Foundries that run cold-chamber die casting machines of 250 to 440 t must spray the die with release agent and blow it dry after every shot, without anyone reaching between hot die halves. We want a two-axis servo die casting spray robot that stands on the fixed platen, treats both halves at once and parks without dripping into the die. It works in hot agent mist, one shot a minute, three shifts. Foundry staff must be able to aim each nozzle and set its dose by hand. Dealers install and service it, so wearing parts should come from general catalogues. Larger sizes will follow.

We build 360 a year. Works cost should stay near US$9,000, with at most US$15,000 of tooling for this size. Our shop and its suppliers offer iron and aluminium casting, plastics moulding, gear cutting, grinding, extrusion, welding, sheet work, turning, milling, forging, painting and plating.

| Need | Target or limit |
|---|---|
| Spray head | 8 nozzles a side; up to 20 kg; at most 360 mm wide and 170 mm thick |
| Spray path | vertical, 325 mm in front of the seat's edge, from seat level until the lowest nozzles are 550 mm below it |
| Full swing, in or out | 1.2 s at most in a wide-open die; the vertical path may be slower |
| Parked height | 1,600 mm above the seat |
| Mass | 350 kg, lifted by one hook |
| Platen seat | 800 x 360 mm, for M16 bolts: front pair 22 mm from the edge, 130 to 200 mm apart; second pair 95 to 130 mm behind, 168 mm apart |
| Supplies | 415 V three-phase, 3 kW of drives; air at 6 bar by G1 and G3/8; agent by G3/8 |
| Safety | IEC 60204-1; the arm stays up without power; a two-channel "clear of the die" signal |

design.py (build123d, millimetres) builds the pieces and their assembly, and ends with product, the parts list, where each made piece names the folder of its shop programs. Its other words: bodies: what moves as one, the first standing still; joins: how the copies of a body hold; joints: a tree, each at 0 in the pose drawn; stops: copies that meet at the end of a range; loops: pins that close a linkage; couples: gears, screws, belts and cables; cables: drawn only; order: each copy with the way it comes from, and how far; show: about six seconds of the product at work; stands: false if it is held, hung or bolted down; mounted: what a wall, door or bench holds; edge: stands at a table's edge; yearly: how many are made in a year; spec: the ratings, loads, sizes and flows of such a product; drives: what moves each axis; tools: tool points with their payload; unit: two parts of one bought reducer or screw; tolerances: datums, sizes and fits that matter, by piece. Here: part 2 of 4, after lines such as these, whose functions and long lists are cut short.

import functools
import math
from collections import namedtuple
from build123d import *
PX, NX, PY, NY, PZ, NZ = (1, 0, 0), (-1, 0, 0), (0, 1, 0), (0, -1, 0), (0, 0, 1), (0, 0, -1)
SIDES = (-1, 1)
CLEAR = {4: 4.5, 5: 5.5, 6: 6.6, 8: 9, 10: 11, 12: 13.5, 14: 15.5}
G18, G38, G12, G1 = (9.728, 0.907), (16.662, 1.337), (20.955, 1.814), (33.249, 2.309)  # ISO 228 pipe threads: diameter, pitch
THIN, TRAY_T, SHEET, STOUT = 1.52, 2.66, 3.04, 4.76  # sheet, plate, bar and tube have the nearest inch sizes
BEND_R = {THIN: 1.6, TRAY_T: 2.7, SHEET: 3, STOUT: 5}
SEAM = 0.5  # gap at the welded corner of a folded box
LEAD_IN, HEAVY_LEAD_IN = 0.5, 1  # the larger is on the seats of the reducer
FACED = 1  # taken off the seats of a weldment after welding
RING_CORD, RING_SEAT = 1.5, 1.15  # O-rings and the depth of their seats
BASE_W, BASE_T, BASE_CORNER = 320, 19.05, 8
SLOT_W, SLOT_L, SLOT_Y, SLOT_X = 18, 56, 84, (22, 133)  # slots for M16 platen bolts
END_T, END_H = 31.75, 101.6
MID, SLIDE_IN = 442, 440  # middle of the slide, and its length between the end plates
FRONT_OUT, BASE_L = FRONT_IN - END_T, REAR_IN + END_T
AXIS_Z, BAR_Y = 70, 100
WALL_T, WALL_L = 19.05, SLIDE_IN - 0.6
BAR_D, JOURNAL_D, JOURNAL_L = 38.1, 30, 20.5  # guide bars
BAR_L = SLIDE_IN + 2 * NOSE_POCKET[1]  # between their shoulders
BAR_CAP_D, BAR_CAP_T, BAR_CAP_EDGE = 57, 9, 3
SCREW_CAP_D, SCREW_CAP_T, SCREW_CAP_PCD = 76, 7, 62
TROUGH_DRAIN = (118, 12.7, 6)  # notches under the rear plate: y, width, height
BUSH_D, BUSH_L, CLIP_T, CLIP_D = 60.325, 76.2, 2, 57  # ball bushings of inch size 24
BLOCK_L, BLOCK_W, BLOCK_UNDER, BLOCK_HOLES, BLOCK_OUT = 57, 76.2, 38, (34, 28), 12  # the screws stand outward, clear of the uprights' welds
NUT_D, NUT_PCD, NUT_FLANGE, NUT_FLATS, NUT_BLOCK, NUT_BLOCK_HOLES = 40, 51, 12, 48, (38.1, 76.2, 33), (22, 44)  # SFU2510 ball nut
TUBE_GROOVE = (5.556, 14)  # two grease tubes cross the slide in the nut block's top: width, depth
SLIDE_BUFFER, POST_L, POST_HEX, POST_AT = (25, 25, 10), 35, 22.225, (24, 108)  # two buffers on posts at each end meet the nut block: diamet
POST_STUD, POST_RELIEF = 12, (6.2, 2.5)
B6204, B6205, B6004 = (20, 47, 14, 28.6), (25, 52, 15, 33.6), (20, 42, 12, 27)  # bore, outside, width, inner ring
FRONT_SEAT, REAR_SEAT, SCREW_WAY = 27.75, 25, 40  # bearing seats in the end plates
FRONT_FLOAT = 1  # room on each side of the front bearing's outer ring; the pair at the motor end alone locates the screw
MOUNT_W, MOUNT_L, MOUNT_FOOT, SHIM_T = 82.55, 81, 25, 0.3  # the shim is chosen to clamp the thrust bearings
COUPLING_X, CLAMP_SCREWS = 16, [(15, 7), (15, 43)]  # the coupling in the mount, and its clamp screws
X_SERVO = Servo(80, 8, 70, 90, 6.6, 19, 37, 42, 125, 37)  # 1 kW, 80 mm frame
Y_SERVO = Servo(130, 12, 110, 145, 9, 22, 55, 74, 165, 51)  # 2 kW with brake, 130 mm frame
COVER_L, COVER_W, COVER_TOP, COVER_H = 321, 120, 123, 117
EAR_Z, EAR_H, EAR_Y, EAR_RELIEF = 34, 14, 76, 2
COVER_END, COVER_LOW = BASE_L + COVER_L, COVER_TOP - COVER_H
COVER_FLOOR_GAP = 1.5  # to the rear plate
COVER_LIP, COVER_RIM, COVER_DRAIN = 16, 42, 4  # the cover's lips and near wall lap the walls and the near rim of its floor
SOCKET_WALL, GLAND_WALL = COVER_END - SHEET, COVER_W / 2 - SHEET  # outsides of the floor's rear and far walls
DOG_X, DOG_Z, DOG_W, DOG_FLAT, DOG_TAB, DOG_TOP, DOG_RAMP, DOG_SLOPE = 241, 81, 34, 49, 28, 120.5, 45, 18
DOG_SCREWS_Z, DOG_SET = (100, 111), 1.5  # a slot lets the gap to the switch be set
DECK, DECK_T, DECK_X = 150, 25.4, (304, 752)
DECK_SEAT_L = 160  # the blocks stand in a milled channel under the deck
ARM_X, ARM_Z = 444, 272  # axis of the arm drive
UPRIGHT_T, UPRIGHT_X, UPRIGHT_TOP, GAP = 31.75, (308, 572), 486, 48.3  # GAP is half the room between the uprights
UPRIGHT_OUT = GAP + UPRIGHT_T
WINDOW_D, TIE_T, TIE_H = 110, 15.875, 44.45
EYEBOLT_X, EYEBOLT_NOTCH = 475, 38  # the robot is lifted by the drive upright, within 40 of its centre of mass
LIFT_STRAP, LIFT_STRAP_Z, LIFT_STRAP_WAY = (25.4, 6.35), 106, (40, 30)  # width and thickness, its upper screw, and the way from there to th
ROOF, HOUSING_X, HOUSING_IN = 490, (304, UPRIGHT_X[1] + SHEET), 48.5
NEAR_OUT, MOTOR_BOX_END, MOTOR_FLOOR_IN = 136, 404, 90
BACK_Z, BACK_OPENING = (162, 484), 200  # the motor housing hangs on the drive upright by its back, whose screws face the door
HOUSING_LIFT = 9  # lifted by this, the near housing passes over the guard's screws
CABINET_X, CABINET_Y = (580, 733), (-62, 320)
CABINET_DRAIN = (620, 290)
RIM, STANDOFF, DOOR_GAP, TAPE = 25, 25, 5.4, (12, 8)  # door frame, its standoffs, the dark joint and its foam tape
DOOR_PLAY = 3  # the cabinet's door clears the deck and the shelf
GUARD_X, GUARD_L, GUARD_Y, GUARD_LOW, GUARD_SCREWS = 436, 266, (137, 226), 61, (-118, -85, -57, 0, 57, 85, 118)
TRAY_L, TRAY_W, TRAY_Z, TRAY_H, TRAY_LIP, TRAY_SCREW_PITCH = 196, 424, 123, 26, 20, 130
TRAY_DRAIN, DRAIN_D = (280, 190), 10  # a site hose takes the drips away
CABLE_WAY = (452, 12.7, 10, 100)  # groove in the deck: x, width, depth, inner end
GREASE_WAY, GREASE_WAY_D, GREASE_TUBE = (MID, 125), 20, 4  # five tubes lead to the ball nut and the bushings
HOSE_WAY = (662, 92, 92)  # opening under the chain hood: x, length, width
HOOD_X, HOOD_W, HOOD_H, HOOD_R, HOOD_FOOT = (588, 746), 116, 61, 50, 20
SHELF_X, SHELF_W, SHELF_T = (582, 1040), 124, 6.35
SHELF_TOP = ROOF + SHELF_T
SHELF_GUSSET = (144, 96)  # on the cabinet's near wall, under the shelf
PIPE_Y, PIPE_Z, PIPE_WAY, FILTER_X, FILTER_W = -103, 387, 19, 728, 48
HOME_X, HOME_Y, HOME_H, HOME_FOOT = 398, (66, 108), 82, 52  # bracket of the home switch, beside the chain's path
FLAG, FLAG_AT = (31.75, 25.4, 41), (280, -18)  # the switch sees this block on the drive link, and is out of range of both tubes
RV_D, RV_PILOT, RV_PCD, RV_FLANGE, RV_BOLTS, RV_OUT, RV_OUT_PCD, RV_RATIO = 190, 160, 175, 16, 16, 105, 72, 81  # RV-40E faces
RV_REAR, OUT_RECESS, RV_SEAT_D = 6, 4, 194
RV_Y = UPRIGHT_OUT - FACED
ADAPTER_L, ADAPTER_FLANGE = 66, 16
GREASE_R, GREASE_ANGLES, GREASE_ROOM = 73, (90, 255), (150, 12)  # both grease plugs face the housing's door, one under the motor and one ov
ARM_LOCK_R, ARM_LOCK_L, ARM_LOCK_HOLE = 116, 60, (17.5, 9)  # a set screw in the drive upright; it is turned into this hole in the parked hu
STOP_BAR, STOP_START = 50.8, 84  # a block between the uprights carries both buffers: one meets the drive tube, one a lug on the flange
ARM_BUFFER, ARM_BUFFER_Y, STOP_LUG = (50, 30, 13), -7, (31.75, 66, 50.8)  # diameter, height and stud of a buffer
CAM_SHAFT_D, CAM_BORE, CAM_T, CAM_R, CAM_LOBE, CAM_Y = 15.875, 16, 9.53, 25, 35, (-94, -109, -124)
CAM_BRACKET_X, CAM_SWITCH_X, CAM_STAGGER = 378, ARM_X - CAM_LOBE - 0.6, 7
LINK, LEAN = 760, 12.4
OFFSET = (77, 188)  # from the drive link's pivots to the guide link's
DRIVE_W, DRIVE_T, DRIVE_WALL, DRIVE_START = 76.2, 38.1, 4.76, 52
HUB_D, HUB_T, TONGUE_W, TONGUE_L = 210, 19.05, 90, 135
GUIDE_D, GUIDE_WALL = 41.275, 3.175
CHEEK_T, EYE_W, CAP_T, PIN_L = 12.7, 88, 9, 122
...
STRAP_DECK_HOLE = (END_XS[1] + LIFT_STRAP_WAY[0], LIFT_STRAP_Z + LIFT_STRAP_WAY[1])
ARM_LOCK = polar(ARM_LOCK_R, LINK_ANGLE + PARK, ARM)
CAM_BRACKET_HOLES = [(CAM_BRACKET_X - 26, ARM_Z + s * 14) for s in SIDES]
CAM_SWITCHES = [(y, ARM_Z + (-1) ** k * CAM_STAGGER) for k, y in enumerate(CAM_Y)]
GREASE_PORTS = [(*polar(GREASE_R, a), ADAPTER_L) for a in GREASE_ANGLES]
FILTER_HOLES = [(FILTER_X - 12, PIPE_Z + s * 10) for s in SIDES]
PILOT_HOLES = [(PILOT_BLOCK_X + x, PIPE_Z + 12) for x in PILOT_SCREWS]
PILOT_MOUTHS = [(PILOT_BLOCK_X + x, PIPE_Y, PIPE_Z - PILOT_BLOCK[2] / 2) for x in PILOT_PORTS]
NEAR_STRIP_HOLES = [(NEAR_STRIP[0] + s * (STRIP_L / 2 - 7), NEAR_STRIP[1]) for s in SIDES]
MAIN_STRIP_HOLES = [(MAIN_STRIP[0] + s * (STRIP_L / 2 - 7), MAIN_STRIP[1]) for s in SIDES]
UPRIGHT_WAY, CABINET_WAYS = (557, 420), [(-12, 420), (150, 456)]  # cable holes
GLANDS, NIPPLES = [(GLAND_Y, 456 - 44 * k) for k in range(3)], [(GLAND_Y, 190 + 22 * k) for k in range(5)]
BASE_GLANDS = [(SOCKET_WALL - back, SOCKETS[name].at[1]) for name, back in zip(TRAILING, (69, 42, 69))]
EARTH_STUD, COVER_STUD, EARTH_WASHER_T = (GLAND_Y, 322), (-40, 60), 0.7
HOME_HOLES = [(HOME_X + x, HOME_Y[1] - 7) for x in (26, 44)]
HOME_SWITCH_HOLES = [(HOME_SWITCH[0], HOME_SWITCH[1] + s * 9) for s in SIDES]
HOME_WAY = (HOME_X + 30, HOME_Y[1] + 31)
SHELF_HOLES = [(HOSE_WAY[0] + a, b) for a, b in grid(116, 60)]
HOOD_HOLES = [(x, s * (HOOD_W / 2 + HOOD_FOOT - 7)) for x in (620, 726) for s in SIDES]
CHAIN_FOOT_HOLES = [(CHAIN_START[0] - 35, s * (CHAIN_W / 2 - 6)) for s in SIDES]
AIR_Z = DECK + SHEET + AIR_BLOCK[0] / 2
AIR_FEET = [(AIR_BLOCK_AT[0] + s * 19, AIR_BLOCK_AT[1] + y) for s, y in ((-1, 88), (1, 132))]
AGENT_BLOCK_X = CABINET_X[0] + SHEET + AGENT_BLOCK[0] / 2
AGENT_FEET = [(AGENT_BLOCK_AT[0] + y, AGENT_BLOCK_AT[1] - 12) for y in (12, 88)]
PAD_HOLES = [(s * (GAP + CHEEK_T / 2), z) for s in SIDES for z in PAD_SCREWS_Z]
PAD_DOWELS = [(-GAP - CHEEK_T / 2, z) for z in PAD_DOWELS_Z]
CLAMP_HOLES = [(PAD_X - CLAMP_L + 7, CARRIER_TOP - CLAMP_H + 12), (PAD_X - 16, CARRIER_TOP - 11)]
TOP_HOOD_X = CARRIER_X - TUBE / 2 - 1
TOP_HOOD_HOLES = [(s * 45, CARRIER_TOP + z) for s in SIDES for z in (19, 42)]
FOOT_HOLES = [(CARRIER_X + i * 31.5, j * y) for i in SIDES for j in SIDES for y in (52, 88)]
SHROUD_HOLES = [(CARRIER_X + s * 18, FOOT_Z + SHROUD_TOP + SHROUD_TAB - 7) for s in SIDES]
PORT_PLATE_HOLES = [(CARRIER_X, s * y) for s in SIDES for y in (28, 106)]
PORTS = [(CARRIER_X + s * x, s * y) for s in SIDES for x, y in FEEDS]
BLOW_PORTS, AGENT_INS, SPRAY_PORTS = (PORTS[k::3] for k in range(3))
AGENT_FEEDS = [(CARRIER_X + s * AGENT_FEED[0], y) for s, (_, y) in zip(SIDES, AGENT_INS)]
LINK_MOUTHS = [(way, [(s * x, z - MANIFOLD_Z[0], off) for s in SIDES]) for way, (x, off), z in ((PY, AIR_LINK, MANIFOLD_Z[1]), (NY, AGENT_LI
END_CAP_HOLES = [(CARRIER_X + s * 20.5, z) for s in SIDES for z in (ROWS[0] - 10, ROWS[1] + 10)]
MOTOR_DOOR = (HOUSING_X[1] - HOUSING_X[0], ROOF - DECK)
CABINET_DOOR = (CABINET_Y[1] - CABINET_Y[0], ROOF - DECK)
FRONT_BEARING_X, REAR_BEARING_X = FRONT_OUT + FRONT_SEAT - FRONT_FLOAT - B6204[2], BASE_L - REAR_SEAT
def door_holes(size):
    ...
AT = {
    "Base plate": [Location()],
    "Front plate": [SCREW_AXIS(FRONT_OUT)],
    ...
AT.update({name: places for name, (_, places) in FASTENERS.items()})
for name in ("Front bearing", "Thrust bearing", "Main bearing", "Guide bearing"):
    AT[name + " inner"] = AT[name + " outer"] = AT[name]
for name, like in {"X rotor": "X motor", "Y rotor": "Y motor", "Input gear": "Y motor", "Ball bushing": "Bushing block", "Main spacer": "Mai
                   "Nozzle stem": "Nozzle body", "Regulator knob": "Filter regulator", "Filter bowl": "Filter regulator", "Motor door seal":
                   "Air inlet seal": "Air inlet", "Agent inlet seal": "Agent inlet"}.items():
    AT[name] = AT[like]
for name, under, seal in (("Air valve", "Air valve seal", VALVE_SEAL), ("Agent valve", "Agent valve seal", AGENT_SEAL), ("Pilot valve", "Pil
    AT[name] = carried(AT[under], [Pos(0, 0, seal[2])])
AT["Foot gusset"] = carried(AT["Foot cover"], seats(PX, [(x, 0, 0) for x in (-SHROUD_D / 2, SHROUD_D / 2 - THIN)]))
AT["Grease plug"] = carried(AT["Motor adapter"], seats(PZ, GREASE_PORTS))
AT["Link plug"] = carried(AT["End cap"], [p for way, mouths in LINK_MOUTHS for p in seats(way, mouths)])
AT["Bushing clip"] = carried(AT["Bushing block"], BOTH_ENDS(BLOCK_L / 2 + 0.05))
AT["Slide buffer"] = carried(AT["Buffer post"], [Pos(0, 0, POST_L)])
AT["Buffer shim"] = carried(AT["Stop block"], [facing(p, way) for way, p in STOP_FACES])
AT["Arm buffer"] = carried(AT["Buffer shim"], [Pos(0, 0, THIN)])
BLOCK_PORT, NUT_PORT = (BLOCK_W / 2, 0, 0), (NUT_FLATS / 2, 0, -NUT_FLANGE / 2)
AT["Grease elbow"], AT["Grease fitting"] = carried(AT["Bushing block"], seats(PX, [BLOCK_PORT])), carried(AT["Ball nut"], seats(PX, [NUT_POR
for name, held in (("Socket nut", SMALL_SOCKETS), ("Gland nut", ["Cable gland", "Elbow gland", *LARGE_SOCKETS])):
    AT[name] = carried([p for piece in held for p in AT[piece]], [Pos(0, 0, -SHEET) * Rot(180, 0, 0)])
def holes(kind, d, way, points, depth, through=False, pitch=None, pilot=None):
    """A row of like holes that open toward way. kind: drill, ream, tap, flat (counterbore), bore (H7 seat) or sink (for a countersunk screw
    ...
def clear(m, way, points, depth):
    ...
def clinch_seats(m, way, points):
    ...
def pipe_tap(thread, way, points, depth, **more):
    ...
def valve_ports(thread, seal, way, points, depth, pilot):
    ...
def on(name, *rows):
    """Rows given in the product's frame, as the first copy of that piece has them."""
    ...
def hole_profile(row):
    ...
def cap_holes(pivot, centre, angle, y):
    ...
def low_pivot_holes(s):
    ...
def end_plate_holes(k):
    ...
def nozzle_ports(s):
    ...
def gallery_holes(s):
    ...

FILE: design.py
def link_holes(link, mouths, port, ends):
    """A plugged drilling in the end cap, and its ports to the galleries at ends (x, z)."""
    way, points = mouths
    reach = max(abs(z - MANIFOLD_Z[0] - points[0][1]) for _, z in ends) + 2
    return [pipe_tap(G18, way, points, 10, pilot=reach), holes("drill", port, NZ, [(s * x, z - MANIFOLD_Z[0], 0) for s in SIDES for x, z in ends], link[1] + 1)]


HOLES = {
    "Base plate": [holes("sink", 10, NZ, at_z(sum(END_FEET, []), 0), BASE_T), holes("sink", 6, NZ, at_z(sum(WALL_FEET, []), 0), BASE_T),
                   holes("ream", 8, PZ, at_z(sum(END_DOWELS, []), BASE_T), BASE_T, True)],
    "Front plate": on("Front plate", *end_plate_holes(0), holes("bore", B6204[1], NX, [(FRONT_OUT, 0, AXIS_Z)], FRONT_SEAT),
                      holes("flat", SCREW_WAY, NX, [(FRONT_OUT, 0, AXIS_Z)], END_T, True), holes("tap", 6, NX, at_x(SCREW_CAP_HOLES, FRONT_OUT), 11)),
    "Rear plate": on("Rear plate", *end_plate_holes(1), holes("bore", B6204[1], PX, [(BASE_L, 0, AXIS_Z)], REAR_SEAT), holes("flat", SCREW_WAY, PX, [(BASE_L, 0, AXIS_Z)], END_T, True),
                     holes("tap", 6, PX, at_x(X_MOTOR_HOLES, BASE_L), 13), holes("tap", 5, PX, at_x(EARS, BASE_L), 10),
                     holes("tap", 8, PY, at_y(STRAP_HOLES, BASE_W / 2), 12)),
    "Side wall": on("Side wall", holes("tap", 6, NZ, at_z(WALL_FEET[0], BASE_T), 13)),
    "Lift strap": on("Lift strap", clear(8, PY, at_y(STRAP_HOLES, BASE_W / 2 + LIFT_STRAP[1]), LIFT_STRAP[1])),
    "Guide bar": [holes("tap", 12, way, [(0, 0, z)], 28) for way, z in ((NZ, -JOURNAL_L), (PZ, BAR_L + JOURNAL_L))],
    "Buffer post": [holes("tap", 8, PZ, [(0, 0, POST_L)], SLIDE_BUFFER[2] + 2)],
    "Screw cap": on("Screw cap", clear(6, NX, at_x(SCREW_CAP_HOLES, FRONT_OUT - SCREW_CAP_T), SCREW_CAP_T)),
    "Motor mount": [holes("drill", CLEAR[6], NZ, at_z(circle_of(X_SERVO.pcd, 4, 45), 0), MOUNT_FOOT + 1), holes("drill", CLEAR[8], PZ, at_z(circle_of(X_SERVO.pcd, 4, 45), MOUNT_L), MOUNT_L - MOUNT_FOOT),
                    holes("drill", 10, PY, [(x, MOUNT_W / 2, COUPLING_X + z) for x, z in CLAMP_SCREWS], 22)],
    "Motor cover": on("Motor cover", clear(5, PX, at_x(EARS[1:2], BASE_L + SHEET), SHEET), *(clear(4, way, points, SHEET) for way, points in zip((PY, PX), COVER_FLOOR_HOLES))),
    "Cover floor": on("Cover floor", clear(5, PX, at_x(EARS[:1] + EARS[2:], BASE_L + SHEET), SHEET), *(holes("drill", s.thread + 0.4, PX, at_x([s.at], SOCKET_WALL), SHEET, True) for s in SOCKETS.values()),
                      holes("drill", GLAND_M + 0.4, PY, at_y(BASE_GLANDS, GLAND_WALL), SHEET, True), clear(6, PX, at_x([COVER_STUD], SOCKET_WALL), SHEET),
                      *(holes("tap", 4, way, [Vector(p) - Vector(way) * SHEET for p in points], SHEET, True) for way, points in zip((PY, PX), COVER_FLOOR_HOLES)),
                      holes("drill", COVER_DRAIN, NZ, [(BASE_L + 40, 0, COVER_LOW)], SHEET, True)),
    "Bushing block": [holes("bore", BUSH_D, PZ, [(0, 0, BLOCK_L / 2)], BLOCK_L, True), holes("tap", 8, PY, [(b - BLOCK_OUT, DECK_SEAT - AXIS_Z, a) for a, b in grid(*BLOCK_HOLES)], 17),
                      holes("ream", 8, PY, [(-BLOCK_OUT, DECK_SEAT - AXIS_Z, 0)], 10), holes("tap", 6, PX, [BLOCK_PORT], (BLOCK_W - BUSH_D) / 2 + 0.5, True)],
    "Nut block": [holes("bore", NUT_D + 0.05, NZ, [(0, 0, -NUT_BLOCK[0] / 2)], NUT_BLOCK[0], True), holes("tap", 6, NZ, at_z(NUT_HOLES, -NUT_BLOCK[0] / 2), 15),
                  holes("tap", 8, PY, [(b, DECK_SEAT - AXIS_Z, a) for a, b in grid(*NUT_BLOCK_HOLES)], 17)],
    "Carriage plate": on("Carriage plate", clear(8, PZ, at_z(DECK_SCREWS, DECK), DECK_T), clear(8, PZ, at_z(DECK_HOLDS, DECK), DECK_T),
                         holes("drill", GREASE_WAY_D, PZ, at_z([GREASE_WAY], DECK), DECK_T, True), holes("flat", 14.5, PZ, at_z(DECK_SCREWS, DECK), 9),
                         holes("tap", 8, PZ, at_z(GUARD_HOLES, DECK), 11), holes("tap", 6, PZ, at_z(CABINET_FEET, DECK), 11), holes("ream", 8, NZ, at_z(DECK_DOWELS, DECK_SEAT), 9),
                         holes("tap", 10, NX, at_x(TRAY_HOLES, DECK_X[0]), 17), holes("tap", 4, NY, at_y(SWITCH_HOLES, -BASE_W / 2), 7),
                         holes("tap", 8, PY, at_y([STRAP_DECK_HOLE], BASE_W / 2), 12)),
    "Stop block": [holes("tap", 10, way, [p], ARM_BUFFER[2] + 2) for way, p in STOP_FACES],
    "Drive upright": on("Drive upright", *low_pivot_holes(1), holes("tap", 8, PY, [(ARM_X + a, RV_Y, ARM_Z + b) for a, b in RV_HOLES], UPRIGHT_T - FACED, True),
                        holes("tap", 6, PY, at_y(BACK_HOLES, UPRIGHT_OUT), 13), holes("tap", 16, PZ, [EYEBOLT], 31),
                        holes("tap", 16, PY, at_y([ARM_LOCK], UPRIGHT_OUT), UPRIGHT_T, True)),
    "Near upright": on("Near upright", *low_pivot_holes(-1), holes("tap", 6, NY, at_y(CAM_BRACKET_HOLES + PILOT_HOLES, -UPRIGHT_OUT), 13), holes("tap", 5, NY, at_y(NEAR_STRIP_HOLES, -UPRIGHT_OUT), 9),
                       holes("drill", 20, NY, at_y([UPRIGHT_WAY], -UPRIGHT_OUT), UPRIGHT_T, True), holes("tap", 6, PX, at_x(HOUSING_HOLES, UPRIGHT_X[1]), 11)),
    "Motor adapter": [clear(8, PZ, at_z(RV_HOLES, ADAPTER_FLANGE), ADAPTER_FLANGE), holes("tap", 8, PZ, at_z(Y_MOTOR_HOLES, ADAPTER_L), 20),
                      pipe_tap(G18, PZ, GREASE_PORTS, 10, pilot=ADAPTER_L - GREASE_ROOM[1] + 1)],
    "Arm flange": [clear(14, NZ, at_z(HUB_HOLES, OUT_RECESS), HUB_T - OUT_RECESS), holes("ream", 8, NZ, [(*HUB_DOWEL, OUT_RECESS)], 9),
                   holes("tap", 10, NZ, [(0, 0, OUT_RECESS)], HUB_T - OUT_RECESS, True), holes("drill", ARM_LOCK_HOLE[0], NZ, [(ARM_LOCK_R, 0, 0)], ARM_LOCK_HOLE[1])],
    "Main cap": [holes("sink", 5, PZ, at_z(circle_of(MAIN.pcd, 4), CAP_T), CAP_T)],
    "Guide cap": [holes("sink", 5, PZ, at_z(circle_of(GUIDE.pcd, 4), CAP_T), CAP_T)],
    "Cam shaft": [holes("drill", 5, PX, [(CAM_SHAFT_D / 2, 0, 50)], CAM_SHAFT_D, True)],
    "Cam": [holes("tap", 5, NY, [(0, -CAM_R, CAM_T / 2)], CAM_R - CAM_SHAFT_D / 2 + 1, True), holes("ream", CAM_BORE, PZ, [(0, 0, CAM_T)], CAM_T, True)],
    "Cam bracket": on("Cam bracket", clear(6, NY, at_y(CAM_BRACKET_HOLES, -UPRIGHT_OUT - SHEET), SHEET), holes("tap", 8, PX, at_x(CAM_SWITCHES, CAM_BRACKET_X + SHEET), SHEET, True, 1)),
    "Pivot bracket": on("Pivot bracket", *(row for pivot, centre, angle in ((MAIN, ELBOW, LEAN), (GUIDE, GUIDE_TOP, -LEAN)) for row in (
        holes("bore", pivot.sleeve, NY, at_y([centre], -CHEEK_OUT), CHEEK_T, True), holes("tap", 5, NY, cap_holes(pivot, centre, angle, -CHEEK_OUT), CHEEK_T, True))),
        holes("tap", 6, NX, at_x(PAD_HOLES[:4], PAD_X + PAD_T), 17, pilot=19), holes("ream", 6, NX, at_x(PAD_DOWELS, PAD_X + PAD_T), 9)),
    "Carrier tube": on("Carrier tube", holes("tap", 4, NY, at_y(CLAMP_HOLES + SHROUD_HOLES, -TUBE / 2), TUBE_WALL, True), holes("tap", 4, PY, at_y(SHROUD_HOLES, TUBE / 2), TUBE_WALL, True)),
    "Carrier pad": on("Carrier pad", clear(6, NX, at_x(PAD_HOLES, PAD_X), PAD_T), holes("flat", 11.5, NX, at_x(PAD_HOLES, PAD_X), PAD_SUNK),
                      holes("ream", 6, PX, at_x(PAD_DOWELS, PAD_X + PAD_T), PAD_T, True)),
    "Foot flange": on("Foot flange", clear(5, PZ, at_z(FOOT_HOLES, FOOT_Z), FOOT_T)),
    "Top hood": on("Top hood", clear(4, NX, at_x(TOP_HOOD_HOLES, TOP_HOOD_X), SHEET)),
    "Side clamp": on("Side clamp", holes("sink", 4, NY, at_y(CLAMP_HOLES, -TUBE / 2 - CLAMP_T), CLAMP_T)),
    "Foot cover": on("Foot cover", clear(4, NY, at_y(SHROUD_HOLES, -TUBE / 2 - THIN), THIN)),
    "Port plate": on("Port plate", holes("sink", 6, PZ, at_z(PORT_PLATE_HOLES, PORT_Z), PORT_T), holes("tap", 5, PZ, at_z(FOOT_HOLES, PORT_Z), PORT_T, True),
                     pipe_tap(G18, PZ, at_z(PORTS, PORT_Z), PORT_T, through=True), holes("flat", 14, NZ, at_z(PORTS, MANIFOLD_Z[1]), RING_SEAT)),
    "Manifold": on("Manifold", *nozzle_ports(-1), *nozzle_ports(1), holes("tap", 6, PZ, at_z(PORT_PLATE_HOLES, MANIFOLD_Z[1]), 12),
                   *(holes("drill", d, PZ, at_z(points, MANIFOLD_Z[1]), MANIFOLD_Z[1] - z - 1)
                     for d, points, (_, z) in zip((FEED_D, AGENT_FEED[1], FEED_D), (SPRAY_PORTS, AGENT_FEEDS, BLOW_PORTS), (*UPPER_GALLERIES, LOWER_GALLERIES[0]))),
                   *gallery_holes(-1), *gallery_holes(1)),
    "End cap": [*on("End cap", clear(4, PY, at_y(END_CAP_HOLES, -MANIFOLD_L / 2), END_CAP_T)), *link_holes(AIR_LINK, LINK_MOUTHS[0], LINK_PORTS[0], (UPPER_GALLERIES[0], LOWER_GALLERIES[1])),
                *link_holes(AGENT_LINK, LINK_MOUTHS[1], LINK_PORTS[1], (UPPER_GALLERIES[1], (LOWER_GALLERIES[2][0], ROWS[0] - AGENT_DROP)))],
    "Nozzle body": [holes("drill", STEM_M + 0.1, NZ, [(0, 0, 0)], NOZZLE_T, True), holes("flat", STEM_M + 4, NZ, [(0, 0, 0)], RING_SEAT), holes("flat", 9.3, NZ, [(0, -AGENT_DROP, 0)], RING_SEAT),
                    holes("flat", POCKET[0], NZ, [(0, -AGENT_DROP, 0)], POCKET[1]), holes("drill", 2, NZ, [(0, -AGENT_DROP, 0)], NEEDLE_Z - 1),
                    holes("ream", 3, NZ, [(*NOZZLE_DOWEL, 0)], 5), holes("flat", STEM_M + 4, PZ, [(0, 0, NOZZLE_T)], RING_SEAT), holes("flat", NEEDLE_GLAND[0], NY, [NEEDLE_MOUTH], NEEDLE_GLAND[1]),
                    holes("tap", NEEDLE_M[0], NY, [NEEDLE_MOUTH], 14, pitch=NEEDLE_M[1], pilot=18), holes("ream", NEEDLE_SEAT, NY, [NEEDLE_MOUTH], 25.5, pilot=26)],
    "Nozzle stem": [holes("drill", 2, PX, [(STEM_WAIST / 2, 0, NEEDLE_Z)], STEM_WAIST, True)],
    "Drip tray": on("Drip tray", clear(10, NX, at_x(TRAY_HOLES, DECK_X[0] - TRAY_T), TRAY_T), holes("drill", DRAIN_D, NZ, at_z([TRAY_DRAIN], TRAY_Z), TRAY_T, True)),
    "Switch guard": on("Switch guard", clear(8, PZ, at_z(GUARD_HOLES, DECK + SHEET), SHEET)),
    "Near housing": on("Near housing", clear(6, PX, at_x(HOUSING_HOLES, HOUSING_X[1]), SHEET)),
    "Motor housing hood": on("Motor housing hood", clinch_seats(5, PZ, at_z(HOME_HOLES, ROOF)), holes("drill", 14, PZ, at_z([HOME_WAY], ROOF), SHEET, True)),
    "Motor housing floor": on("Motor housing floor", clear(6, PX, at_x([EARTH_STUD], HOUSING_X[1]), SHEET),
                              holes("drill", GLAND_M + 0.4, PX, at_x(GLANDS, HOUSING_X[1]), SHEET, True), holes("drill", 28, PX, at_x(CABINET_WAYS[1:], HOUSING_X[1]), SHEET, True),
                              holes("drill", 8.4, PX, at_x(NIPPLES, HOUSING_X[1]), SHEET, True), holes("drill", GREASE_WAY_D + 6, PZ, at_z([GREASE_WAY], DECK + SHEET), SHEET, True)),
    "Motor housing back": on("Motor housing back", holes("drill", 7.5, PY, at_y(BACK_HOLES, UPRIGHT_OUT + SHEET), SHEET, True),
                              holes("drill", ARM_LOCK_HOLE[0], PY, at_y([ARM_LOCK], UPRIGHT_OUT + SHEET), SHEET, True)),
    "Valve cabinet": on("Valve cabinet", clear(6, PZ, at_z(CABINET_FEET + AIR_FEET, DECK + SHEET), SHEET), clear(6, NX, at_x(AGENT_FEET, CABINET_X[0]), SHEET),
                        holes("drill", 28, NX, at_x(CABINET_WAYS, CABINET_X[0]), SHEET, True), clinch_seats(5, NX, at_x(MAIN_STRIP_HOLES, CABINET_X[0])),
                        clinch_seats(6, PZ, at_z(SHELF_HOLES, ROOF)), clear(6, PZ, at_z(HOOD_HOLES[1::2], ROOF), SHEET), clear(5, NY, at_y(FILTER_HOLES, CABINET_Y[0]), SHEET),
                        holes("drill", 14, NY, [AT["Blind grommet"][0].position], SHEET, True), holes("drill", 8, NZ, [(*CABINET_DRAIN, DECK)], SHEET, True),
                        holes("drill", AIR_SEAL[1] + 1.2, PY, [(AIR_BLOCK_AT[0], CABINET_Y[1], AIR_Z)], SHEET, True),
                        holes("drill", AGENT_SEAL[1] + 1.2, PY, [(AGENT_BLOCK_X, CABINET_Y[1], AGENT_BLOCK_AT[1])], SHEET, True)),
    "Home bracket": on("Home bracket", clear(5, PZ, at_z(HOME_HOLES, ROOF + STOUT), STOUT), holes("tap", 4, NX, at_x(HOME_SWITCH_HOLES, HOME_X), STOUT, True)),
    "Chain shelf": on("Chain shelf", clear(6, PZ, at_z(SHELF_HOLES, SHELF_TOP), SHELF_T), holes("sink", 5, NZ, at_z(CHAIN_FOOT_HOLES, ROOF), SHELF_T), holes("tap", 5, PZ, at_z(HOOD_HOLES, SHELF_TOP), SHELF_T, True)),
    "Chain hood": on("Chain hood", clear(5, PZ, at_z(HOOD_HOLES, SHELF_TOP + THIN), THIN)),
    "Air block": [pipe_tap(G1, PY, [(0, AIR_BLOCK[1], 0)], 20, pilot=26), holes("drill", 24, PY, [(0, AIR_BLOCK[1], 0)], AIR_BLOCK[1] - 18),
                  *valve_ports(G12, VALVE_SEAL, PZ, [(0, y, AIR_BLOCK[0] / 2) for y in AIR_PORTS], 24, 27), *on("Air block", holes("tap", 6, NZ, at_z(AIR_FEET, DECK + SHEET), 11))],
    "Agent block": [pipe_tap(G38, PY, [(0, AGENT_BLOCK[1], 0)], 14), holes("drill", 12, PY, [(0, AGENT_BLOCK[1], 0)], AGENT_BLOCK[1] - 20),
                    *valve_ports(G38, AGENT_SEAL, PZ, [(0, y, AGENT_BLOCK[0] / 2) for y in AGENT_PORTS], 13, 16), *on("Agent block", holes("tap", 6, NX, at_x(AGENT_FEET, CABINET_X[0] + SHEET), 11))],
    "Pilot block": on("Pilot block", pipe_tap(G38, PX, [AT["Air pipe"][0].position], 13), holes("drill", 8, PX, [AT["Air pipe"][0].position], PILOT_BLOCK[0] - 9),
                      *valve_ports(G18, PILOT_SEAL, NZ, PILOT_MOUTHS, 9, 17), clear(6, NY, at_y(PILOT_HOLES, -UPRIGHT_OUT - PILOT_BLOCK[1]), PILOT_BLOCK[1])),
}
for name, size in (("Motor door", MOTOR_DOOR), ("Cabinet door", CABINET_DOOR)):
    HOLES[name] = [clear(6, PZ, at_z(door_holes(size), SHEET), SHEET)]
    HOLES[name + " frame"] = [clinch_seats(6, PZ, at_z(door_holes(size), SHEET))]


# ---------------------------------------------------------------- features, used inside a BuildPart

CUT = Mode.SUBTRACT


def block(xs, ys, zs, mode=Mode.ADD, plane=Plane.XY):
    with Locations(plane.location * Pos(sum(xs) / 2, sum(ys) / 2, sum(zs) / 2)):
        Box(abs(xs[1] - xs[0]), abs(ys[1] - ys[0]), abs(zs[1] - zs[0]), mode=mode)


def rod(d, z0, z1, mode=Mode.ADD, at=((0, 0),), plane=Plane.XY):
    with Locations(*[plane.location * Pos(*p, (z0 + z1) / 2) for p in at]):
        Cylinder(d / 2, abs(z1 - z0), mode=mode)


def outline(points, plane=Plane.XY):
    """A face through corners (x, y), or (x, y, radius) where they are rounded."""
    face = Face(Wire.make_polygon([p[:2] for p in points]))
    for x, y, r in (p for p in points if len(p) > 2):
        face = face.fillet_2d(r, [face.vertices().sort_by_distance((x, y, 0))[0]])
    return plane.location * face

def oblong(xs, ys, r):
    return [(xs[0], ys[0], r), (xs[1], ys[0], r), (xs[1], ys[1], r), (xs[0], ys[1], r)]


def about(size, centre=0):
    return centre - size / 2, centre + size / 2


def slab(points, z0, z1, mode=Mode.ADD, plane=Plane.XY):
    extrude(outline(points, plane.offset(z0)), z1 - z0, dir=plane.z_dir, mode=mode)


def hexagon(af, z0, z1, mode=Mode.ADD):
    slab(circle_of(af / math.cos(math.pi / 6), 6), z0, z1, mode)


def turned(profile, mode=Mode.ADD):
    """Revolves corners (radius, z) about z."""
    revolve(outline(profile, Plane.XZ), Axis.Z, mode=mode)


def lead_in(d, z, way):
    """Chamfers the mouth, at z, of a seat that runs along way."""
    turned([(0, z), (d / 2 + HEAVY_LEAD_IN, z), (d / 2, z + way * HEAVY_LEAD_IN), (0, z + way * HEAVY_LEAD_IN)], CUT)


def cut_holes(rows):
    for row in rows:
        tool = Solid.revolve(outline([(0, 0), *hole_profile(row)], Plane.XZ), 360, Axis.Z)
        with Locations(*[Plane(p, z_dir=row.way).location for p in row.points]):
            add(tool, mode=CUT)


def bend(plane, middle, heading, width, angle, t, r=None):
    """Bends the sheet that lies on plane at the edge through middle whose outward direction is heading; a positive angle folds up.
    Gives the plane of the wall beyond, with x along the bend and y away from it."""
    r = r or BEND_R[t]
    edge = plane.location * Pos(*middle) * Rot(0, 0, heading - 90)
    hinge = edge * Pos(0, 0, t + r if angle > 0 else -r)
    section = edge * outline([(-width / 2, 0), (width / 2, 0), (width / 2, t), (-width / 2, t)], Plane.XZ)
    revolve(section, Axis(hinge.position, Plane(edge).x_dir * math.copysign(1, angle)), abs(angle))
    return Plane(hinge * Rot(angle, 0, 0) * hinge.inverse() * edge)


def knee(t):
    """What a square bend takes from each outside size."""
    return t + BEND_R[t]


def pan(size, depth, t, walls=(0, 90, 180, 270)):
    """A box folded up from its floor; the walls across x close the corners."""
    k, (w, h) = knee(t), size
    xs, ys = about(w - 2 * k), (-h / 2 + k * (270 in walls), h / 2 - k)
    block(xs, ys, (0, t))
    for heading in walls:
        if heading % 180:
            wall = bend(Plane.XY, (0, ys[heading == 90]), heading, xs[1] - xs[0], 90, t)
            block(about(w - 2 * t - 2 * SEAM), (0, depth - k), (0, t), plane=wall)
        else:
            wall = bend(Plane.XY, (xs[heading == 0], sum(ys) / 2), heading, ys[1] - ys[0], 90, t)
            block(about(h, sum(ys) / 2 * (1 if heading == 0 else -1)), (0, depth - k), (0, t), plane=wall)


# ---------------------------------------------------------------- base and slide

def make_base_plate():
    c, half = BASE_CORNER, BASE_W / 2
    with BuildPart() as part:
        slab([(0, c - half), (c, -half), (BASE_L, -half), (BASE_L, half), (c, half), (0, half - c)], 0, BASE_T)
        with BuildSketch():
            for x, turn in zip(SLOT_X, (90, 0)):
                with Locations(*[(x, s * SLOT_Y) for s in SIDES]):
                    SlotOverall(SLOT_L, SLOT_W, rotation=turn)
        extrude(amount=BASE_T, mode=CUT)
        cut_holes(HOLES["Base plate"])
    return part.part


def end_plate(name, drains=()):
    (_, notch, high), low = TROUGH_DRAIN, BASE_T - AXIS_Z
    with BuildPart() as part:
        block(about(BASE_W), (low, low + END_H), (0, END_T))
        for x in drains:
            block(about(notch, x), (low, low + high), (0, END_T), CUT)
        cut_holes(HOLES[name])
    return part.part


def make_front_plate():
    return end_plate("Front plate")


def make_rear_plate():
    return end_plate("Rear plate", about(2 * TROUGH_DRAIN[0]))


def make_side_wall():
    with BuildPart() as part:
        block(about(WALL_L), about(WALL_T), (0, END_H))
        cut_holes(HOLES["Side wall"])
    return part.part


def step_down(z, *steps):
    """The outside of a shaft's end, from its face at z: (diameter, length) of each step, the first with a lead-in."""
    points = [(steps[0][0] / 2 - LEAD_IN, z)]
    for k, (d, length) in enumerate(steps):
        points += [(d / 2, z - LEAD_IN * (k == 0)), (d / 2, z - length)]
        z -= length
    return points


BAR_END = [*step_down(BAR_L + JOURNAL_L, (JOURNAL_D - 0.03, JOURNAL_L)), (BAR_D / 2 - 1, BAR_L), (BAR_D / 2, BAR_L - 1)]


def make_guide_bar():
    with BuildPart() as part:
        turned([(0, BAR_L + JOURNAL_L), *BAR_END, *[(r, BAR_L - z) for r, z in BAR_END[::-1]], (0, -JOURNAL_L)])
        cut_holes(HOLES["Guide bar"])
    return part.part


POST_END = [(3, -POST_STUD), (4, 1 - POST_STUD)]


def make_buffer_post():
    neck, run_out = POST_RELIEF[0] / 2, POST_RELIEF[1]
    with BuildPart() as part:
        hexagon(POST_HEX, 0, POST_L)
        turned([(0, -POST_STUD), *POST_END, (4, -run_out), (neck, -run_out), (neck, 0), (0, 0)])
        cut_holes(HOLES["Buffer post"])
    return part.part


BAR_CAP = [(BAR_CAP_D / 2 - BAR_CAP_EDGE, BAR_CAP_T), (BAR_CAP_D / 2, BAR_CAP_T - BAR_CAP_EDGE), (BAR_CAP_D / 2, 0)]


def make_bar_cap():
    with BuildPart() as part:
        turned([(0, BAR_CAP_T), *BAR_CAP, (0, 0)])
        rod(CLEAR[12], 0, BAR_CAP_T, CUT)
    return part.part


SCREW_CAP_REACH, SCREW_CAP_ROOM = FRONT_BEARING_X - FRONT_OUT - FRONT_FLOAT, (38, 8)  # the spigot leaves the front bearing free to float
SCREW_CAP = [(B6204[1] / 2 - 0.55, -SCREW_CAP_REACH), (B6204[1] / 2 - 0.05, -SCREW_CAP_REACH + LEAD_IN), (B6204[1] / 2 - 0.05, 0), (SCREW_CAP_D / 2, 0),
             (SCREW_CAP_D / 2, SCREW_CAP_T - 1), (SCREW_CAP_D / 2 - 1, SCREW_CAP_T)]


def make_screw_cap():
    with BuildPart() as part:
        turned([(0, -SCREW_CAP_REACH), *SCREW_CAP, (0, SCREW_CAP_T)])
        rod(SCREW_CAP_ROOM[0], -SCREW_CAP_REACH, SCREW_CAP_ROOM[1] - SCREW_CAP_REACH, CUT)
        cut_holes(HOLES["Screw cap"])
    return part.part


def step_in(z, way, *steps):
    """A stepped bore from the face at z, running along way: (diameter, depth from the face) of each step, the first with a lead-in."""
    points, last = [(steps[0][0] / 2 + LEAD_IN, z)], LEAD_IN
    for d, depth in steps:
        points += [(d / 2, z + way * last), (d / 2, z + way * depth)]
        last = depth
    return points


MOUNT_FRONT = step_in(0, 1, (B6204[1] + 0.02, 2 * B6204[2] - REAR_SEAT + SHIM_T), (SCREW_WAY, 10))
MOUNT_REAR = step_in(MOUNT_L, -1, (X_SERVO.spigot + 0.03, 4), (58, MOUNT_L - 10))


def make_motor_mount():
    with BuildPart() as part:
        block(about(MOUNT_W), about(MOUNT_W), (0, MOUNT_L))
        turned([*MOUNT_FRONT, *MOUNT_REAR[::-1], (0, MOUNT_L), (0, 0)], CUT)
        cut_holes(HOLES["Motor mount"])
    return part.part


def cover_ear(wall, root, front, place, outside, turn):
    """An ear for the rear plate, bent outward from a wall whose outside lies so far from the middle. root and front: x of its bend and of the wall's front edge."""
    block((front, root), about(EAR_H + 2 * EAR_RELIEF, place), (0, SHEET), CUT, wall)
    ear = bend(wall, (root, place), 180 * (front < root), EAR_H, turn, SHEET)
    block(about(EAR_H), (0, EAR_Y + 8 - outside - BEND_R[SHEET]), (0, SHEET), plane=ear)


def make_motor_cover():
    """A lid without leads: top, near wall and two lips. It slides off rearward and lays motor, plugs and coupling open."""
    t, k = SHEET, knee(SHEET)
    top, length, width, lip = Plane.XY.offset(-t), COVER_L - 2 * k, COVER_W - 2 * k, COVER_LIP - k
    upper, lower = about(2 * EAR_Z, COVER_TOP - k - AXIS_Z)
    root, front = length / 2, length / 2 + k - SEAM
    with BuildPart() as part:
        block((SEAM, COVER_L - k), about(width), (0, t), plane=top)
        block(about(COVER_W - 2 * t - 2 * SEAM), (0, lip), (0, t), plane=bend(top, (COVER_L - k, 0), 0, width, -90, t))
        block((-root, root + k), (0, lip), (0, t), plane=bend(top, (COVER_L / 2, width / 2), 90, length, -90, t))
        wall = bend(top, (COVER_L / 2, -width / 2), 270, length, -90, t)
        block((-root - k, root), (0, COVER_H - k), (0, t), plane=wall)
        block((root, front), (upper, COVER_H - k), (0, t), plane=wall)
        cover_ear(wall, root, front, upper, COVER_W / 2, 90)
        block((root, front), about(EAR_H + 2 * EAR_RELIEF, lower), (0, t), CUT, wall)
        cut_holes(HOLES["Motor cover"])
    return part.part


def make_cover_floor():
    """It stays on the rear plate, with the sockets in its rear wall and the conduits' glands in its far wall."""
    t, k = SHEET, knee(SHEET)
    end, near, high = SOCKET_WALL - BASE_L - k, GLAND_WALL - SEAM, COVER_H - 2 * k
    ys, length, ears = (k - near, GLAND_WALL - k), end - k, about(2 * EAR_Z, AXIS_Z - COVER_LOW - k)
    with BuildPart() as part:
        block((COVER_FLOOR_GAP, end), ys, (0, t))
        rear = bend(Plane.XY, (end, sum(ys) / 2), 0, ys[1] - ys[0], 90, t)
        block(about(ys[1] - ys[0] + 2 * (k - t - SEAM)), (0, high), (0, t), plane=rear)
        block((0, near + sum(ys) / 2), (COVER_RIM - k + SEAM, high), (0, t), plane=rear)
        for s, y, outside, rise, places in zip(SIDES, ys, (near, GLAND_WALL), (COVER_RIM - k, high), (ears[:1], ears)):
            wall, root = bend(Plane.XY, (k + length / 2, y), s * 90, length, 90, t), -s * length / 2
            front = root - s * (k - SEAM)
            block((root, s * (length / 2 + k)), (0, rise), (0, t), plane=wall)
            block((front, root), (EAR_RELIEF, places[-1]), (0, t), plane=wall)
            for place in places:
                cover_ear(wall, root, front, place, outside, -90)
        cut_holes(HOLES["Cover floor"])
    return part.part


def make_front_dog():
    t, k = STOUT, knee(STOUT)
    ledge, ((x, low), (_, high)) = Plane.XY.offset(-t), DOG_HOLES[0]
    with BuildPart() as part:
        block((0, DOG_FLAT), (-DOG_W, -k), (0, t), plane=ledge)
        tab = bend(ledge, (DOG_TAB / 2, -k), 90, DOG_TAB, 90, t)
        block(about(DOG_TAB), (0, DOG_TOP - DOG_Z - BEND_R[t]), (0, t), plane=tab)
        ramp = bend(ledge, (DOG_FLAT, -(DOG_W + k) / 2), 0, DOG_W - k, -DOG_SLOPE, t)
        block(about(DOG_W - k), (0, DOG_RAMP), (0, t), plane=ramp)
        with BuildSketch(Plane.XZ):
            with Locations((x - MID + DOG_X, (low + high) / 2 - DOG_Z)):
                SlotCenterToCenter(high - low + 2 * DOG_SET, CLEAR[5], rotation=90)
        extrude(amount=t, mode=CUT)
    return part.part


def make_rear_dog():
    front = make_front_dog()
    with BuildPart() as part:
        add(front)
        mirror(about=Plane.YZ, mode=Mode.REPLACE)
    return part.part


def make_lift_strap():
    with BuildPart() as part:
        with BuildSketch():
            SlotCenterToCenter(STRAP_PITCH, LIFT_STRAP[0])
        extrude(amount=LIFT_STRAP[1])
        cut_holes(HOLES["Lift strap"])
    return part.part


# ---------------------------------------------------------------- carriage

def make_bushing_block():
    with BuildPart() as part:
        block(about(BLOCK_W), (-BLOCK_UNDER, DECK_SEAT - AXIS_Z), about(BLOCK_L))
        cut_holes(HOLES["Bushing block"])
    return part.part


def make_nut_block():
    top = DECK_SEAT - AXIS_Z
    with BuildPart() as part:
        block(about(NUT_BLOCK[1]), (-NUT_BLOCK[2], top), about(NUT_BLOCK[0]))
        block(about(NUT_BLOCK[1]), (top - TUBE_GROOVE[1], top), about(TUBE_GROOVE[0]), CUT)
        cut_holes(HOLES["Nut block"])
    return part.part


def make_carriage_plate():
    x, width, depth, end = CABLE_WAY[0] - sum(DECK_X) / 2, *CABLE_WAY[1:]
    with BuildPart() as part:
        block(about(DECK_X[1] - DECK_X[0]), about(BASE_W), (-DECK_T, 0))
        block(about(width, x), (-BASE_W / 2, -end), (-depth, 0), CUT)
        rod(width, -depth, 0, CUT, [(x, -end)])
        block(about(DECK_SEAT_L, MID - sum(DECK_X) / 2), about(BASE_W), (-DECK_T, FACED - DECK_T), CUT)
        cut_holes(HOLES["Carriage plate"])
    return part.part


UPRIGHT = [(UPRIGHT_X[0] - ARM_X, DECK - ARM_Z), (UPRIGHT_X[1] - ARM_X, DECK - ARM_Z), (UPRIGHT_X[1] - ARM_X, UPRIGHT_TOP - ARM_Z), (UPRIGHT_X[0] - ARM_X, UPRIGHT_TOP - ARM_Z)]
CAP_POCKET = GUIDE.cap + 4


def upright(name, bore, pocket, seat=None):
    with BuildPart() as part:
        slab(UPRIGHT, 0, UPRIGHT_T)
        rod(bore, 0, UPRIGHT_T, CUT)
        if seat:
            rod(seat, 0, FACED, CUT)
            lead_in(bore, FACED, 1)
        rod(CAP_POCKET, *pocket, CUT, [OFFSET])
        block(about(CAP_POCKET, OFFSET[0]), (OFFSET[1], UPRIGHT_TOP - ARM_Z), pocket, CUT)
        cut_holes(HOLES[name])
    return part.part


def make_drive_upright():
    return upright("Drive upright", RV_PILOT + 0.05, (0, UPRIGHT_T - LOW_CHEEK_T), RV_SEAT_D)


def make_near_upright():
    return upright("Near upright", WINDOW_D, (LOW_CHEEK_T, UPRIGHT_T))


def make_frame_tie():
    with BuildPart() as part:
        block(about(2 * GAP), about(TIE_H), (0, TIE_T))
    return part.part


def make_stop_block():
    with BuildPart() as part:
        block(about(STOP_BAR), about(STOP_BAR), about(2 * GAP))
        cut_holes(HOLES["Stop block"])
    return part.part


def make_buffer_shim():
    with BuildPart() as part:
        rod(ARM_BUFFER[0], 0, THIN)
        rod(CLEAR[10], 0, THIN, CUT)
    return part.part


ADAPTER_FRONT = step_in(0, 1, (RV_PILOT + 3.8, RING_SEAT), (RV_PILOT + 0.05, RV_REAR + 0.5), GREASE_ROOM, (90, 30))
ADAPTER_REAR = step_in(ADAPTER_L, -1, (Y_SERVO.spigot + 3.8, RING_SEAT), (Y_SERVO.spigot + 0.04, 7), (90, ADAPTER_L - 30))
ADAPTER_OUT = [*step_down(ADAPTER_L, (RV_PILOT, ADAPTER_L - ADAPTER_FLANGE)), (RV_D / 2, ADAPTER_FLANGE), (RV_D / 2, 0)]


def make_motor_adapter():
    with BuildPart() as part:
        turned([*ADAPTER_FRONT, *ADAPTER_REAR[-2::-1], *ADAPTER_OUT])
        cut_holes(HOLES["Motor adapter"])
    return part.part


def make_drip_tray():
    t, k = TRAY_T, knee(TRAY_T)
    length, width, high, lip = TRAY_L - 2 * k, TRAY_W - 2 * k, TRAY_H - k, TRAY_LIP - k
    with BuildPart() as part:
        block(about(length), about(width), (0, t))
        for s, rise in ((1, high), (-1, lip)):
            block(about(TRAY_W - 2 * t - 2 * SEAM), (0, rise), (0, t), plane=bend(Plane.XY, (s * length / 2, 0), 90 - s * 90, width, 90, t))
        for s in SIDES:
            wall, end = bend(Plane.XY, (0, s * width / 2), s * 90, length, 90, t), s * TRAY_L / 2
            slab([(-end, 0), (end, 0), (end, high), (s * 18 - end, high), (-end, lip)], 0, t, plane=wall)
        cut_holes(HOLES["Drip tray"])
    return part.part


def make_switch_guard():
    t, k = SHEET, knee(SHEET)
    with BuildPart() as part:
        block(about(GUARD_L), (k, GUARD_Y[1] - GUARD_Y[0]), (0, t))
        skirt, drop = bend(Plane.XY, (0, k), 270, GUARD_L, -90, t), DECK + t - k - GUARD_LOW
        slab([(-GUARD_L / 2, 0), (GUARD_L / 2, 0), (GUARD_L / 2, drop, 8), (-GUARD_L / 2, drop, 8)], 0, t, plane=skirt)
        cut_holes(HOLES["Switch guard"])
    return part.part


def make_near_housing():
    """An open slot lets it be lifted and slid off over the air pipe."""
    rear, depth, r = -MOTOR_DOOR[0] / 2, NEAR_OUT - HOUSING_IN, PIPE_WAY / 2
    (low, high), start = about(PIPE_WAY, PIPE_Z - (DECK + ROOF) / 2), NEAR_OUT + PIPE_Y - r
    with BuildPart() as part:
        pan(MOTOR_DOOR, depth, SHEET, (0, 90, 180))
        slab([(low - HOUSING_LIFT, start, r), (high, start, r), (high, depth), (low - HOUSING_LIFT, depth)], rear, rear + SHEET, CUT, Plane.YZ)
        cut_holes(HOLES["Near housing"])
    return part.part


def make_motor_housing_hood():
    t, k, length = SHEET, knee(SHEET), MOTOR_BOX_END - HOUSING_IN
    roof, (x, y) = Plane.XY.offset(-t), (EYEBOLT[0] - HOUSING_X[0], EYEBOLT[1] - HOUSING_IN)
    with BuildPart() as part:
        block((k, MOTOR_DOOR[0]), (0, length), (0, t), plane=roof)
        block(about(length), (0, MOTOR_DOOR[1] - k), (0, t), plane=bend(roof, (k, length / 2), 180, length, -90, t))
        rod(EYEBOLT_NOTCH, -t, 0, CUT, [(x, y)])
        block(about(EYEBOLT_NOTCH, x), (0, y), (-t, 0), CUT)
        cut_holes(HOLES["Motor housing hood"])
    return part.part


def make_motor_housing_floor():
    t, k, ys = SHEET, knee(SHEET), (MOTOR_FLOOR_IN - HOUSING_IN, MOTOR_BOX_END - HOUSING_IN)
    with BuildPart() as part:
        block((t - MOTOR_DOOR[0], -k), ys, (0, t))
        wall = bend(Plane.XY, (-k, sum(ys) / 2), 0, ys[1] - ys[0], 90, t)
        block(((ys[0] - ys[1]) / 2, sum(ys) / 2), (0, MOTOR_DOOR[1] - t - k), (0, t), plane=wall)
        cut_holes(HOLES["Motor housing floor"])
    return part.part


def make_motor_housing_back():
    with BuildPart() as part:
        block((HOUSING_X[0] + SHEET - ARM_X, HOUSING_X[1] - SHEET - ARM_X), [z - ARM_Z for z in BACK_Z], (0, SHEET))
        rod(BACK_OPENING, 0, SHEET, CUT)
        cut_holes(HOLES["Motor housing back"])
    return part.part


def make_valve_cabinet():
    x, length, width = HOSE_WAY
    roof = facing((-sum(CABINET_Y) / 2, CABINET_DOOR[1] / 2, x - CABINET_X[0]), PY)
    with BuildPart() as part:
        pan(CABINET_DOOR, CABINET_X[1] - CABINET_X[0], SHEET)
        slab(oblong(about(width), about(length), 8), -SHEET, 0, CUT, Plane(roof))
        cut_holes(HOLES["Valve cabinet"])
    return part.part


def door_frame(name, size):
    with BuildPart() as part:
        slab(oblong(about(size[0]), about(size[1]), 2), 0, SHEET)
        slab(oblong(about(size[0] - 2 * RIM - 4), about(size[1] - 2 * RIM + 16), 8), 0, SHEET, CUT)
        cut_holes(HOLES[name])
    return part.part


def door(name, size):
    with BuildPart() as part:
        pan(size, STANDOFF - DOOR_GAP, SHEET)
        cut_holes(HOLES[name])
    return part.part


def make_motor_door_frame():
    return door_frame("Motor door frame", MOTOR_DOOR)


def make_cabinet_door_frame():
    return door_frame("Cabinet door frame", CABINET_DOOR)


def make_motor_door():
    return door("Motor door", MOTOR_DOOR)


def make_cabinet_door():
    return door("Cabinet door", (CABINET_DOOR[0], CABINET_DOOR[1] - 2 * DOOR_PLAY))


def make_chain_shelf():
    x, length, width = HOSE_WAY
    wide, half, step, end = HOOD_W / 2 + HOOD_FOOT, SHELF_W / 2, HOOD_X[1] - SHELF_X[0], SHELF_X[1] - SHELF_X[0]
    with BuildPart() as part:
        slab([(0, -wide, 3), (step, -wide, 3), (step, -half, 3), (end, -half, 5), (end, half, 5), (step, half, 3), (step, wide, 3), (0, wide, 3)], 0, SHELF_T)
        slab(oblong(about(length, x - SHELF_X[0]), about(width), 8), 0, SHELF_T, CUT)
        cut_holes(HOLES["Chain shelf"])
    return part.part


def make_shelf_gusset():
    length, height = SHELF_GUSSET
    with BuildPart() as part:
        slab([(0, 0), (0, -height), (SHEET, -height), (length, -SHEET), (length, 0)], 0, SHEET)
    return part.part


def make_chain_hood():
    t, k, length = THIN, knee(THIN), HOOD_X[1] - HOOD_X[0]
    top, straight, inner, high = Plane.XY.offset(HOOD_H - t), length - HOOD_R, HOOD_W - 2 * k, HOOD_H - 2 * k
    with BuildPart() as part:
        block((HOOD_R, length), about(inner), (0, t), plane=top)
        block((HOOD_R - 4, HOOD_R), about(inner), (0, t), plane=top)
        nose = bend(top, (HOOD_R - 4, 0), 180, inner, -90, t, HOOD_R - 4 - t)
        block(about(inner), (0, HOOD_H - HOOD_R + 4), (0, t), plane=nose)
        for s in SIDES:
            wall = bend(top, (HOOD_R + straight / 2, s * inner / 2), s * 90, straight, -90, t)
            front, back = -s * (straight / 2 + HOOD_R), s * straight / 2
            slab([(back, 0), (back, high), (front, high), (front, 0, HOOD_R - 4 - k)], 0, t, plane=wall)
            foot = bend(wall, ((front + back) / 2, high), 90, length, 90, t)
            block(about(length), (0, HOOD_FOOT - BEND_R[t]), (0, t), plane=foot)
        cut_holes(HOLES["Chain hood"])
    return part.part


def make_home_bracket():
    t, k, width = STOUT, knee(STOUT), HOME_Y[1] - HOME_Y[0]
    with BuildPart() as part:
        block((k, HOME_FOOT), about(width), (0, t))
        block(about(width), (0, HOME_H - k), (0, t), plane=bend(Plane.XY, (k, 0), 180, width, 90, t))
        cut_holes(HOLES["Home bracket"])
    return part.part


def make_cam_bracket():
    t, width = SHEET, 46
    with BuildPart() as part:
        block((-36, -BEND_R[t]), about(width), (0, t))
        block(about(width), (0, -CAM_Y[-1] - UPRIGHT_OUT + 8 - knee(t)), (0, t), plane=bend(Plane.XY, (-BEND_R[t], 0), 0, width, 90, t))
        cut_holes(HOLES["Cam bracket"])
    return part.part


def valve_block(name, size):
    with BuildPart() as part:
        block(about(size[0]), (0, size[1]), about(size[0]))
        cut_holes(HOLES[name])
    return part.part


def make_air_block():
    return valve_block("Air block", AIR_BLOCK)


def make_agent_block():
    return valve_block("Agent block", AGENT_BLOCK)


def make_pilot_block():
    with BuildPart() as part:
        block((0, PILOT_BLOCK[0]), (-PILOT_BLOCK[1], 0), about(PILOT_BLOCK[2]))
        cut_holes(HOLES["Pilot block"])
    return part.part


# ---------------------------------------------------------------- links and pivots

def make_arm_flange():
    with BuildPart() as part:
        with BuildSketch():
            Circle(HUB_D / 2)
            with Locations((TONGUE_L / 2, 0)):
                RectangleRounded(TONGUE_L, TONGUE_W, 4)
        extrude(amount=HUB_T)
        rod(RV_OUT + 0.04, 0, OUT_RECESS, CUT)
        lead_in(RV_OUT + 0.04, 0, 1)
        cut_holes(HOLES["Arm flange"])
    return part.part


def make_stop_lug():
    with BuildPart() as part:
        block(about(STOP_LUG[0]), about(STOP_LUG[1]), (0, STOP_LUG[2]))
    return part.part


DRIVE_TUBE_L, GUIDE_TUBE_L = LINK - DRIVE_START - MAIN.seat, LINK - 2 * GUIDE.seat
DRIVE_R = DRIVE_WALL + 1


def make_drive_tube():
    with BuildPart() as part:
        with BuildSketch(Plane.YZ):
            RectangleRounded(DRIVE_W, DRIVE_T, DRIVE_R)
            RectangleRounded(DRIVE_W - 2 * DRIVE_WALL, DRIVE_T - 2 * DRIVE_WALL, DRIVE_R - DRIVE_WALL, mode=CUT)
        extrude(amount=DRIVE_TUBE_L)
    return part.part


def make_home_flag():
    with BuildPart() as part:
        block(about(FLAG[0]), about(FLAG[1]), (0, FLAG[2]))
    return part.part


def make_guide_tube():
    with BuildPart() as part:
        with BuildSketch(Plane.YZ):
            Circle(GUIDE_D / 2)
            Circle(GUIDE_D / 2 - GUIDE_WALL, mode=CUT)
        extrude(amount=GUIDE_TUBE_L)
    return part.part


def eye_bore(pivot):
    return step_in(EYE_W / 2, -1, (pivot.bearing[1] - 0.02, pivot.bearing[2]), (pivot.waist, EYE_W / 2))


def eye(pivot):
    """A bearing housing with a slot across it, in which the link's tube is welded."""
    half = [*eye_bore(pivot)[-2::-1], (pivot.eye / 2 - 1, EYE_W / 2), (pivot.eye / 2, EYE_W / 2 - 1)]
    with BuildPart() as part:
        turned(half + [(r, -z) for r, z in half[::-1]])
        block((-pivot.eye, -pivot.seat), about(pivot.eye), about(pivot.slot), CUT)
    return part.part


def make_drive_eye():
    return eye(MAIN)


def make_guide_eye():
    return eye(GUIDE)


def pin_end(pivot):
    return step_down(PIN_L / 2, (pivot.bearing[0] - 0.01, PIN_L / 2))


def pin(pivot):
    end = [(0, PIN_L / 2), *pin_end(pivot)[:-1]]
    with BuildPart() as part:
        turned(end + [(r, -z) for r, z in end[::-1]])
    return part.part


def make_main_pin():
    return pin(MAIN)


def make_guide_pin():
    return pin(GUIDE)


def spacer_sizes(pivot):
    return pivot.bearing[0] + 0.5, pivot.sleeve - 1, EYE_W - 2 * pivot.bearing[2]


def spacer(pivot):
    bore, outside, length = spacer_sizes(pivot)
    with BuildPart() as part:
        rod(outside, *about(length))
        rod(bore, *about(length), CUT)
    return part.part


def make_main_spacer():
    return spacer(MAIN)


def make_guide_spacer():
    return spacer(GUIDE)


SLEEVE_L = CHEEK_OUT - EYE_W / 2


def cap_outside(pivot):
    r = pivot.sleeve / 2 - 0.015
    return [(r - LEAD_IN, -SLEEVE_L), (r, LEAD_IN - SLEEVE_L), (r, 0), (pivot.cap / 2, 0), (pivot.cap / 2, CAP_T - 1), (pivot.cap / 2 - 1, CAP_T)]


def cap_bore(pivot):
    return step_in(-SLEEVE_L, 1, (pivot.bearing[0] + 0.01, SLEEVE_L + 0.25))


def cap(name, pivot):
    """Its sleeve passes through the cheek, carries the pin and bears on the inner ring."""
    bore = cap_bore(pivot)
    with BuildPart() as part:
        turned([(0, bore[-1][1]), *bore[::-1], *cap_outside(pivot), (0, CAP_T)])
        cut_holes(HOLES[name])
    return part.part


def make_main_cap():
    return cap("Main cap", MAIN)


def make_guide_cap():
    return cap("Guide cap", GUIDE)


CAM_SHAFT_L, CAM_STUD, CAM_RELIEF = DRIVE_T / 2 - CAM_Y[-1] + 7, 13, (7.8, 3.15)


def make_cam_shaft():
    r, neck, run_out = CAM_SHAFT_D / 2, CAM_RELIEF[0] / 2, CAM_RELIEF[1]
    with BuildPart() as part:
        turned([(0, CAM_SHAFT_L), (r - LEAD_IN, CAM_SHAFT_L), (r, CAM_SHAFT_L - LEAD_IN), (r, 0), (neck, 0), (neck, -run_out), (5, -run_out), (5, 1 - CAM_STUD), (4, -CAM_STUD), (0, -CAM_STUD)])
        cut_holes(HOLES["Cam shaft"])
    return part.part


def make_cam():
    with BuildPart() as part:
        with BuildSketch():
            Circle(CAM_LOBE)
            Polygon((0, 0), polar(2 * CAM_LOBE, -18), polar(2 * CAM_LOBE, 18), align=None, mode=Mode.INTERSECT)
            Circle(CAM_R)
        extrude(amount=CAM_T)
        cut_holes(HOLES["Cam"])
    return part.part


CHEEK_FRONT = PAD_X + PAD_T - ELBOW[0]
